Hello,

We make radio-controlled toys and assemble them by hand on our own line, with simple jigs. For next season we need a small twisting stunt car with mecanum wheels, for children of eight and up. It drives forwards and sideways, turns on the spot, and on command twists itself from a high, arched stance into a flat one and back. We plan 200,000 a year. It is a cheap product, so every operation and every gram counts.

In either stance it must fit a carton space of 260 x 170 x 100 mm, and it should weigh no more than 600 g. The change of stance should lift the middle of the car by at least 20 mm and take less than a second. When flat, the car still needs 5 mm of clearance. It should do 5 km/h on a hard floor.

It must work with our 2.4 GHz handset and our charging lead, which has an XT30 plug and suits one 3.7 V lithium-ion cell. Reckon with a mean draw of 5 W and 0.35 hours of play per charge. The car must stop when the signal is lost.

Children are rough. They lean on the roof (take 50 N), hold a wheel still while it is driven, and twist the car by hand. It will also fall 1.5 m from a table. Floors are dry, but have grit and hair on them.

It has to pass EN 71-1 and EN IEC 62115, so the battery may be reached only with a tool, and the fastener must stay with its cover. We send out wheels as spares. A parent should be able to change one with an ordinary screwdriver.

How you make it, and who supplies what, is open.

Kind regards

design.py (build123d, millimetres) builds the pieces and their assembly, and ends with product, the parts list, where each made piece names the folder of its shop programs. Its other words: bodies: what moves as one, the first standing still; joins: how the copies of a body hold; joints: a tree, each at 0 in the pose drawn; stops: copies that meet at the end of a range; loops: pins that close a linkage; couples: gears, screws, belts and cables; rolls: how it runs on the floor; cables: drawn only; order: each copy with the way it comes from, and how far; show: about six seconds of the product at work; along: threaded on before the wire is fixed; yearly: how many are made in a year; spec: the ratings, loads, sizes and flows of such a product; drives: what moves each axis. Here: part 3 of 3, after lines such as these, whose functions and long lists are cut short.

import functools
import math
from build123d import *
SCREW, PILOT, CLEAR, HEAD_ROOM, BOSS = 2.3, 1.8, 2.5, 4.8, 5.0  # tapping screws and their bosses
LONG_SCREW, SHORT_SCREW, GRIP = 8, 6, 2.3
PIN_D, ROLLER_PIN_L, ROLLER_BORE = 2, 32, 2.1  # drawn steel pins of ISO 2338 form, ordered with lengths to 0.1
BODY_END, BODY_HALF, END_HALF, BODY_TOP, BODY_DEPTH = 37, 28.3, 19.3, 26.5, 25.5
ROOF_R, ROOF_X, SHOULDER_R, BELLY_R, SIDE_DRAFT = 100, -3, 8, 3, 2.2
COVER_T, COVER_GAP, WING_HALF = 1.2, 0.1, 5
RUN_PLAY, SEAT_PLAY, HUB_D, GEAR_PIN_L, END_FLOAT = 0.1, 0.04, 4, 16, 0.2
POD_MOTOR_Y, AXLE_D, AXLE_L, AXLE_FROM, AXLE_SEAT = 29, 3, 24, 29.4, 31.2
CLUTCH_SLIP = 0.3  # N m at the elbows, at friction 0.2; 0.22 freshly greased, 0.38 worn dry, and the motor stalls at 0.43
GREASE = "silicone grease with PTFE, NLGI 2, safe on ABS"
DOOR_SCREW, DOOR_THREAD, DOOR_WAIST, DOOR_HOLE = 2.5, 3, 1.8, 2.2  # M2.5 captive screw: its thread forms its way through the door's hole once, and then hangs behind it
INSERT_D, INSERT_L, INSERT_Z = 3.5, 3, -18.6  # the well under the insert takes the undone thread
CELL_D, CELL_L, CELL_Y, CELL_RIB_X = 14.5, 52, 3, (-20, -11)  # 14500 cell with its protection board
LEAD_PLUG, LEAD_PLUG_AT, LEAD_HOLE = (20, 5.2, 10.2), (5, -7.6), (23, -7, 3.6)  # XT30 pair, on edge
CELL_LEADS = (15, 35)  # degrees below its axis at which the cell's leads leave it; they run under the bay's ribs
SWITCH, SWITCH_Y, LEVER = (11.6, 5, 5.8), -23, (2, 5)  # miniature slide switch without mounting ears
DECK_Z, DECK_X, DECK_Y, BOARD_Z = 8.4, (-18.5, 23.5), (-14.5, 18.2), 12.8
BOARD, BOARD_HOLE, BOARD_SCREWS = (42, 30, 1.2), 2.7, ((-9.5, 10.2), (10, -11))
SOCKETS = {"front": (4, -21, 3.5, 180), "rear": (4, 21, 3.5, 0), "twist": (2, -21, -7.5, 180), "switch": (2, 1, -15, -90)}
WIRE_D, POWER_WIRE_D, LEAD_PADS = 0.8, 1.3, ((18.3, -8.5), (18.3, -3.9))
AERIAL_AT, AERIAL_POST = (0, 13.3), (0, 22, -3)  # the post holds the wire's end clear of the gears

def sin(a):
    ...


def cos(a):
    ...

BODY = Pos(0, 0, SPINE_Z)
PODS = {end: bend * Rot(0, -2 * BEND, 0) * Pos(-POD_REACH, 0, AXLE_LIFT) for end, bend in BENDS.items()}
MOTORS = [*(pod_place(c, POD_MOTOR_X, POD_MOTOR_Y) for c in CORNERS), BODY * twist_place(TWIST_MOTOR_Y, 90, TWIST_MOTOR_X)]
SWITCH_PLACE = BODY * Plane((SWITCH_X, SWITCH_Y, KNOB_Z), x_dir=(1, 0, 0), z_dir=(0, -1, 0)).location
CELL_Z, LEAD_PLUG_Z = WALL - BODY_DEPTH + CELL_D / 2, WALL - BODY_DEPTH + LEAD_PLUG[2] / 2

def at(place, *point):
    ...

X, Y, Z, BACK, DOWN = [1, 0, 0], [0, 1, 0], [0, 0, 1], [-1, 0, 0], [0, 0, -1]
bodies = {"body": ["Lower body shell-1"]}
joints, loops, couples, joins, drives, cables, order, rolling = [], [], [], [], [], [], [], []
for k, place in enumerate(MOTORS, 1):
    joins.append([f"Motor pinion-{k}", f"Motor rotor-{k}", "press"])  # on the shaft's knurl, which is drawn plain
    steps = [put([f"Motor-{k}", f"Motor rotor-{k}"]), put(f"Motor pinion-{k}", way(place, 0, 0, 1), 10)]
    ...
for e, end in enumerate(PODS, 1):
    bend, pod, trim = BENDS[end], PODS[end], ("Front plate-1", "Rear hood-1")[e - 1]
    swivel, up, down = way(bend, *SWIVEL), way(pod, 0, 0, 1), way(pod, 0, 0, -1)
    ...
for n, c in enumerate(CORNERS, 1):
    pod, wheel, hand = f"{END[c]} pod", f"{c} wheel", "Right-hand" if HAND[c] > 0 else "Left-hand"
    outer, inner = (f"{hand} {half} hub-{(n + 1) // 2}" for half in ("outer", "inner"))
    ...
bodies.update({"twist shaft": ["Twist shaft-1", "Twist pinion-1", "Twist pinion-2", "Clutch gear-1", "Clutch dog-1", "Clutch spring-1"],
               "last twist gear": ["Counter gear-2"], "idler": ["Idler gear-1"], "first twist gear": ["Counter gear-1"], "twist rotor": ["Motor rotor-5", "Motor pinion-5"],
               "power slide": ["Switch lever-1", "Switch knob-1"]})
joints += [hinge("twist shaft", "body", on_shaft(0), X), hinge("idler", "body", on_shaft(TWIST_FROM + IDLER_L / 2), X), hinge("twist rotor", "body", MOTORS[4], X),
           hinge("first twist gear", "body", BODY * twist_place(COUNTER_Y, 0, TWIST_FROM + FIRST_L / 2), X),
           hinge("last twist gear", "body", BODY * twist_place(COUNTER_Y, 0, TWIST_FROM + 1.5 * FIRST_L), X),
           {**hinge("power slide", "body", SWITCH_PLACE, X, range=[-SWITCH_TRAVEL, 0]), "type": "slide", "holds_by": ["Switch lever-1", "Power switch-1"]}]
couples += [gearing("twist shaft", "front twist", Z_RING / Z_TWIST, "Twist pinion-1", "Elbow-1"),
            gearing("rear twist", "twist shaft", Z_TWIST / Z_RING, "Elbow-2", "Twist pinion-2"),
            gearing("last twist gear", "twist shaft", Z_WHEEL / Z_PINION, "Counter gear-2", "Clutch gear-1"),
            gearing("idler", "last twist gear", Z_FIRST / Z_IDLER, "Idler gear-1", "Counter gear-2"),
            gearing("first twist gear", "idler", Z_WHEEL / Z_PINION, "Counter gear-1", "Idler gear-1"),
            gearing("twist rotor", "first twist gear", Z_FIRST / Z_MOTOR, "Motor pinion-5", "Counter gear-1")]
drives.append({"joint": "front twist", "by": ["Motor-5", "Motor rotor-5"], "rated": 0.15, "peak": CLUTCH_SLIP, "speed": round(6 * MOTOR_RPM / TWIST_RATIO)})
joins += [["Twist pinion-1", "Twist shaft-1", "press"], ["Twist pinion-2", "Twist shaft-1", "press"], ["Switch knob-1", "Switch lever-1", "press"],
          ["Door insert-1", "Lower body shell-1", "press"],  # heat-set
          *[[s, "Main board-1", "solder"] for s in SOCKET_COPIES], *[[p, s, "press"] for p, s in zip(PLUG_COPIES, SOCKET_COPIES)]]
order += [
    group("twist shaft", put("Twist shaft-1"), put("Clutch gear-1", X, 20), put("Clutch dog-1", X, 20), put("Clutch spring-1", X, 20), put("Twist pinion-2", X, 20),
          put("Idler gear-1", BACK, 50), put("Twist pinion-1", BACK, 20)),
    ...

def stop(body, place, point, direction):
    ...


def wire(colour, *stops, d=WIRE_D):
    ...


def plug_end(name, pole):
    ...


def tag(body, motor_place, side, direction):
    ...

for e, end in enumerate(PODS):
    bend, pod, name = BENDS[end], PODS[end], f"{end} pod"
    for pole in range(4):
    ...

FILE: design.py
for pole, colour in enumerate(("red", "black")):
    side = 2 * pole - 1
    wire(colour, plug_end("twist", pole), stop("body", BODY, (-26, SOCKETS["twist"][2] - side * 1.5 + 1, 14), (0, 0, -1)), tag("body", MOTORS[4], side, (0, 0, 1)))
    pad, hole_y, lead_z = LEAD_PADS[pole], LEAD_HOLE[1] + side * 0.7, LEAD_PLUG_Z - side * 2.5
    wire(colour, stop("body", BODY, (*pad, BOARD_Z + BOARD[2]), (0, 0, 1)), stop("body", BODY, (pad[0] + 4, pad[1], BOARD_Z + BOARD[2] + 4), (1, 0, 0)),
         stop("body", BODY, (pad[0] + 8, hole_y, BOARD_Z), (0, 0, -1)), stop("body", BODY, (LEAD_HOLE[0], hole_y, -4), (0, 0, -1)), stop("body", BODY, (LEAD_HOLE[0], hole_y, -12), (0, 0, -1)),
         stop("body", BODY, (LEAD_PLUG_AT[0] + LEAD_PLUG[0] / 2, LEAD_PLUG_AT[1], lead_z), (-1, 0, 0)), d=POWER_WIRE_D)
    wire(colour, stop("body", BODY, (LEAD_PLUG_AT[0] - LEAD_PLUG[0] / 2, LEAD_PLUG_AT[1], lead_z), (-1, 0, 0)),
         stop("body", BODY, (CELL_RIB_X[1] - 2, LEAD_PLUG_AT[1], min(lead_z, LEAD_PLUG_Z)), (-1, 0, 0)),
         stop("body", BODY, (3 - CELL_L / 2, CELL_Y - CELL_D / 2 * cos(CELL_LEADS[pole]), CELL_Z - CELL_D / 2 * sin(CELL_LEADS[pole])), (-1, 0.6, 0)), d=POWER_WIRE_D)
    wire("blue", plug_end("switch", pole), stop("body", BODY, (2 + 3 * pole, -20.6, 10), (0.4, 0, -1)), stop("body", SWITCH_PLACE, (3 * pole - 3, 0.5, -SWITCH[1] - 1.7), (0, -1, 0)))
# The aerial is a quarter-wave wire, open at its far end.
wire("white", stop("body", BODY, (*AERIAL_AT, BOARD_Z + BOARD[2]), (0, 0, 1)), stop("body", BODY, (AERIAL_AT[0], AERIAL_AT[1] + 3.5, BOARD_Z + 4.5), (0, 1, 0)),
     *[stop("body", BODY, (*AERIAL_POST[:2], AERIAL_POST[2] + z), (0, 0, -1)) for z in (12, -4.5)])

BLACK, ORANGE, GREY, NATURAL = "#28282c plastic", "#f7841f plastic", "#949496 plastic", "#f0eee6 plastic"
ACETAL = "acetal (POM)"
MADE = {"Lower body shell": ("ABS", BLACK), "Upper body shell": ("ABS", BLACK), "Top cover": ("ABS", ORANGE), "Gear cover": ("ABS", BLACK), "Battery door": ("ABS", BLACK),
        "Switch knob": ("ABS", ORANGE), "Lower pod shell": ("ABS", BLACK), "Upper pod shell": ("ABS", BLACK), "Front plate": ("ABS", ORANGE), "Rear hood": ("ABS", ORANGE),
        "Elbow": (ACETAL, GREY), "Sleeve": ("TPE", GREY), "Neck": ("PA6-GF30", NATURAL), "Cross ring": (ACETAL, NATURAL),
        "Motor pinion": (ACETAL, NATURAL), "First gear": ("PA6", NATURAL), "Second gear": (ACETAL, NATURAL), "Output gear": ("PA6", NATURAL), "Idler gear": (ACETAL, NATURAL),
        "Counter gear": ("PA6", NATURAL), "Clutch gear": (ACETAL, NATURAL), "Clutch dog": ("PA6", NATURAL), "Twist pinion": ("PA6-GF30", NATURAL),
        "Twist shaft": ("cold-heading steel C10C", "nickel steel"), "Clutch spring": ("spring steel", "steel"), "Main board": ("FR4", "#1d6b35 plastic"),
        "Roller core": ("PP", "white plastic"), "Roller tyre": ("TPE", ORANGE)}
FOLDERS = {name: name.lower().replace(" ", "_") for name in MADE}
for hand in ("Right", "Left"):
    for half in ("outer", "inner"):
        MADE[f"{hand}-hand {half} hub"], FOLDERS[f"{hand}-hand {half} hub"] = ("ABS", GREY), f"{half}_hub_{hand.lower()}"
MOTOR_NAME = "brushed DC motor size 130, 3.7 V 0.65 A 14000 rpm, 1.8 A and 0.004 N m stalled, knurled shaft, with 100 nF suppression capacitor"
SWITCH_NAME = "miniature slide switch with detent, 3 mm travel, 50 V 0.5 A"

product = {
    "name": "RC twisting stunt car toy with mecanum wheels",
    "yearly": 200000,
    "pieces": {
        **{name: {"folder": FOLDERS[name], "material": material, "finish": finish} for name, (material, finish) in MADE.items()},
        **{f"{use} screw": {"bought": f"TAPPING {SCREW}x{LONG_SCREW}"} for use in ("Body", "Gear cover", "Board", "Pod", "Hub", "Wheel")},
        **{f"{use} screw": {"bought": f"TAPPING {SCREW}x{SHORT_SCREW}"} for use in ("Cover", "Nose", "Trim")},
        "Roller pin": {"bought": f"ISO2338 {PIN_D}x{ROLLER_PIN_L}"},
        "Door screw": {"bought": f"captive pan-head screw M{DOOR_SCREW}x{LONG_SCREW}, waisted shank, cross recess", "material": "steel", "finish": "zinc steel",
                       "threads": [{"male": True, "d": DOOR_SCREW, "pitch": 0.45, "from": [0, 0, DOOR_THREAD - LONG_SCREW], "to": [0, 0, -LONG_SCREW]}]},
        "Door insert": {"bought": f"INSERT M{DOOR_SCREW}x{INSERT_L}"},
        "Axle pin": {"bought": f"hardened dowel pin ISO 8734 {AXLE_D} x {AXLE_L}", "material": "steel", "finish": "steel"},
        "Motor fuse": {"bought": "radial PTC resettable fuse RUSB075, 6 V, holds 0.75 A, trips at 1.3 A", "finish": "yellow plastic", "grams": 0.3},
        "Gear pin": {"bought": f"ISO2338 {PIN_D}x{GEAR_PIN_L}"},
        "Motor": {"bought": MOTOR_NAME, "material": "steel", "finish": "zinc steel", "grams": 11},
        "Motor rotor": {"bought": MOTOR_NAME, "material": "steel", "finish": "steel", "grams": 5},
        "Battery": {"bought": "high-rate lithium-ion cell 14500, 3.7 V 0.5 Ah 15 C, with 7 A protection board and thermistor", "finish": "blue plastic", "grams": 19},
        "Battery connector": {"bought": "XT30 two-pole keyed wire-to-wire connector, 15 A, mated", "material": "PA6", "finish": "yellow plastic", "grams": 2},
        "Power switch": {"bought": SWITCH_NAME, "material": "steel", "finish": "zinc steel", "grams": 0.8},
        "Switch lever": {"bought": SWITCH_NAME, "material": "PA6", "finish": "black plastic", "grams": 0.1},
        **{f"{word}-way socket": {"bought": f"JST PH header S{n}B-PH-K, 2 A", "material": "PA6", "finish": "white plastic", "grams": 0.1 * n} for word, n in (("Two", 2), ("Four", 4))},
        **{f"{word}-way plug": {"bought": f"JST PH keyed plug PHR-{n} with crimp contacts, 2 A", "material": "PA6", "finish": "white plastic", "grams": 0.1 * n} for word, n in (("Two", 2), ("Four", 4))},
    },
    "bodies": bodies, "joints": joints, "loops": loops, "couples": couples, "joins": joins, "drives": drives, "cables": cables, "order": order,
    "stops": [{"joint": f"{end} twist", "at": angle, "between": [f"Elbow-{e}", f"{shell} body shell-1"]} for e, end in enumerate(PODS, 1) for angle, shell in ((0, "Upper"), (180, "Lower"))],
    "rolls": {"along": BACK, "wheels": rolling},
    "show": [{"move": {"roll": 220}, "seconds": 1.5}, {"move": {"front twist": 180}, "seconds": 1.5}, {"move": {"roll": 0}, "seconds": 1.5}, {"move": {"front twist": 0}, "seconds": 1.5}],
    # The loads are a child's hand on the roof, and the clutch at the stops.
    "spec": {"size": [217, 152, 88], "grams": 520, "volts": 3.7, "watts": 5, "run_hours": 0.35, "drop_mm": 1500, "grease": GREASE,
             "loads": [{"on": "Top cover-1", "newtons": 50, "way": DOWN, "at": at(BODY, ROOF_X, 0, BODY_TOP + COVER_GAP + COVER_T)}, {"joint": "front twist", "newton_metres": CLUTCH_SLIP}]},
}
